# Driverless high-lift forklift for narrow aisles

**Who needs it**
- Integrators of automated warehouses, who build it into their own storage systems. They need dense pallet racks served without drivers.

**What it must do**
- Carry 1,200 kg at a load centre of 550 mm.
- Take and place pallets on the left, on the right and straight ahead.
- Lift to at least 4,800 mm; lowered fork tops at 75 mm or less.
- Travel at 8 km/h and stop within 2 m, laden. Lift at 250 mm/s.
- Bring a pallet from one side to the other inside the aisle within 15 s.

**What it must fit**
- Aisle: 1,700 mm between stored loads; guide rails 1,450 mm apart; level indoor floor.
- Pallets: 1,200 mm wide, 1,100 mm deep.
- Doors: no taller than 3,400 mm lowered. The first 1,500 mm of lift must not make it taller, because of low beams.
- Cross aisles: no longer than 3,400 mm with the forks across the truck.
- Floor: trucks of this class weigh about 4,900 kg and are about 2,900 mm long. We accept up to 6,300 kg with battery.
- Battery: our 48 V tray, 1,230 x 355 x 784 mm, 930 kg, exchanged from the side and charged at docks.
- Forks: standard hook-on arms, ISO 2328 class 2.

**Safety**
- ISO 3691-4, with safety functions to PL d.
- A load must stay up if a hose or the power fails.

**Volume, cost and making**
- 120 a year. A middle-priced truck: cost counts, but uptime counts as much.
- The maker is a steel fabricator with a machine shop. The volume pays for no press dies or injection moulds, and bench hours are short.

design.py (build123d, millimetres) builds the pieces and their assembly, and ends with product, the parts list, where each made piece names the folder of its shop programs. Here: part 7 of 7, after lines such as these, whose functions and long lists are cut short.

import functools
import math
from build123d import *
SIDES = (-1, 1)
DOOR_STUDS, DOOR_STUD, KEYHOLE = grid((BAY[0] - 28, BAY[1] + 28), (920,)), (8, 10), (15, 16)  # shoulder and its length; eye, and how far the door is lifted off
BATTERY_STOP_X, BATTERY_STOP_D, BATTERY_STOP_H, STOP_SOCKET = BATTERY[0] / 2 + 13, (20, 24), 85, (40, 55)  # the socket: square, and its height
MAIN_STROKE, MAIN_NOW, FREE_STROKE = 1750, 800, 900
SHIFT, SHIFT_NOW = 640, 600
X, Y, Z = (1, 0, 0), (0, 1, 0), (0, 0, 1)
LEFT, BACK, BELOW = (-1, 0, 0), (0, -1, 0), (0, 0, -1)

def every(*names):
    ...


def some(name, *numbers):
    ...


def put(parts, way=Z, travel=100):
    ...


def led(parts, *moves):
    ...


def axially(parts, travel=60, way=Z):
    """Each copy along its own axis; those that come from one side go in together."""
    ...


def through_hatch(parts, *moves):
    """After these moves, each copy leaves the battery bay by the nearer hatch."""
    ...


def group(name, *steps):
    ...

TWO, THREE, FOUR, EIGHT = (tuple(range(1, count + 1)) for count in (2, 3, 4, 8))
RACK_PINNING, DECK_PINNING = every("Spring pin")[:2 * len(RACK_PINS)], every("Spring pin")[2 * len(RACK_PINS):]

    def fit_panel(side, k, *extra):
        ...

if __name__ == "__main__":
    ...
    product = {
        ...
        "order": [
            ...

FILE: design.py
            put(["@end 1"], LEFT), put(["@end 2"], X), *axially(every("End screw"), 35),
            put(["Pinion-1"], BELOW), put(["Pinion-2"], Z, 220), *axially(["Circlip 55-1"], 15), *axially(["Circlip 55-2"], 150), *axially(["Drive key-1"], 10, X),
            # fork carriage
            group("fork carriage", put(every("Fork plate")), put(every("Ear", "Camera bracket"), LEFT), *axially(["Camera gland-2", "Limit switch-3"], 40)),
            put(["@fork carriage"], Y, 600),
            put(every("Pivot spacer"), BELOW, 60),
            group("pivot", put(every("Pivot shaft")), put(every("Ear key"), X, 15)), put(["@pivot"], Z, 450),
            *[put(some("Pivot cup", k) + some("Pivot cone", k), way, 180) for k, way in zip(TWO, (BELOW, Z))],
            *[step for k, way in zip(TWO, (BELOW, Z)) for step in (group(f"cap {k}", put(some("Pivot cap", k)), put(some("Cap seal", k), way, 15)),
                put(some("Cap shim", k), way, 150), put([f"@cap {k}"], way, 150))], *axially(every("Cap screw"), 30),
            put(every("Gear key"), X, 15), put(every("Swivel gear"), Z, 130), put(every("Locknut"), Z, 90),
            put(every("Motor deck"), Z, 110), *axially(every("Motor deck screw") + DECK_PINNING, 45), put(["Deck grommet-1"], Z, 30),
            put(every("Shift motor", "Shift rotor", "Shift output")),
            group("swivel gear", put(every("Swivel motor", "Swivel rotor", "Swivel output")), *axially(["Drive key-2"], 15, X), put(every("Swivel pinion"), BELOW, 70),
                  *axially(["Circlip 40-5"], 10)), put(["@swivel gear"], Z, 120),
            *axially(every("Gearmotor bolt"), 35), put(every("Servo drive")), put(every("Swivel encoder", "Encoder sleeve"), Z, 30),
            *axially(every("Servo drive screw", "Encoder screw"), 20),
            group("cowl", put(every("Cowl")), put(every("Cowl top"), Z, 250), group("tower", put(every("Tower floor")), put(every("Tower")), put(every("Tower lid"))),
                  put(["@tower"]), *axially(every("Tower screw"), 15)),
            put(["@cowl"], Z, 700), *axially(every("Cowl screw"), 15),
            put(every("Pallet camera", "Sensor hub"), X), *axially(every("Camera screw", "Hub screw"), 25),
            put(["Fork-1"], BACK, 270), put(["Fork-2"], Y, 270), *axially(every("Latch pin", "Tip sensor"), 50),
            group("backrest", put(every("Backrest grid")), put(["Backrest side-1"], BACK), put(["Backrest side-2"], Y)), put(["@backrest"], Z, 450),
            *axially(every("Backrest screw"), 35),
            # battery and covers
            put(every("Battery"), X, 1320), *through_hatch(every("Battery stop"), (0, 0, STOP_SOCKET[1] + 15)), *axially(every("Door stud"), 15),
            *[step for k in TWO for step in (group(f"door {k}", put(some("Battery door", k)),
                                                   *axially(some("Battery buffer", 2 * k - 1, 2 * k) + some("Door grip", 2 * k - 1, 2 * k), 35),
                                                   *axially(some("Battery buffer screw", 2 * k - 1, 2 * k) + some("Grip screw", *range(4 * k - 3, 4 * k + 1)), 20)),
                                             led([f"@door {k}"], (0, 0, KEYHOLE[1]), (100 * SIDES[k - 1], 0, 0)))], *axially(every("Door screw"), 25),
            put(every("Lower panel"), BACK), *fit_panel("Left", 1),
            *fit_panel("Right", 2, *axially(every("Pendant holder"), 30, BACK), *axially(some("Trim screw", 5, 6), 20)), *axially(every("Panel screw"), 20),
            *[step for k, nuts in zip(TWO, ((4, 5, 6), THREE)) for step in (group(f"shoulder {k}", put(some("Shoulder", k)), *axially(some("Clinch nut", *nuts), 5)),
                put([f"@shoulder {k}"], (SIDES[k - 1], 0, 0)))],
            *axially(every("Shoulder screw"), 15),
            group("rear cover", put(every("Rear cover")), put(every("Lock", "Lock plug"), BACK, 50), *axially(every("Lock nut"), 40), put(every("Lock cam"), Y, 10),
                  *axially(every("Cam screw"), 12)), led(["@rear cover"], (0, 0, 16), (0, -250, 0)), *axially(every("Cover screw"), 20),
            group("hood", put(every("Hood")), *axially(["Stop button-3"]), *axially(["Stop button nut-3"], 50)),
            led(["@hood"], (0, 0, 105), (0, -60, 0), (0, 0, 45), (0, -1240, 0)), *axially(every("Hood screw"), 15),
            put(every("Pendant", "Pendant grip"), Z, 260),
        ],
        "show": [
            {"move": {"side shift": SHIFT - SHIFT_NOW}, "seconds": 0.2},
            {"move": {"main lift": 50}, "seconds": 0.4},
            *[{"move": {"side shift": x - SHIFT_NOW, "swivel": turn}, "seconds": seconds}
              for x, turn, seconds in ((-SHIFT, 0, 1), (-SHIFT, 33, 0.3), (-445, 55, 0.25), (445, 125, 0.6), (SHIFT, 147, 0.25), (SHIFT, 180, 0.3))],
            {"move": {"main lift": -MAIN_NOW}, "seconds": 1},
            {"move": {"free lift": 150 - FREE_STROKE}, "seconds": 0.8},
            {"move": {"drive wheel": 300}, "seconds": 1},
            {"move": {"steering": 60}, "seconds": 0.5},
        ],
    }
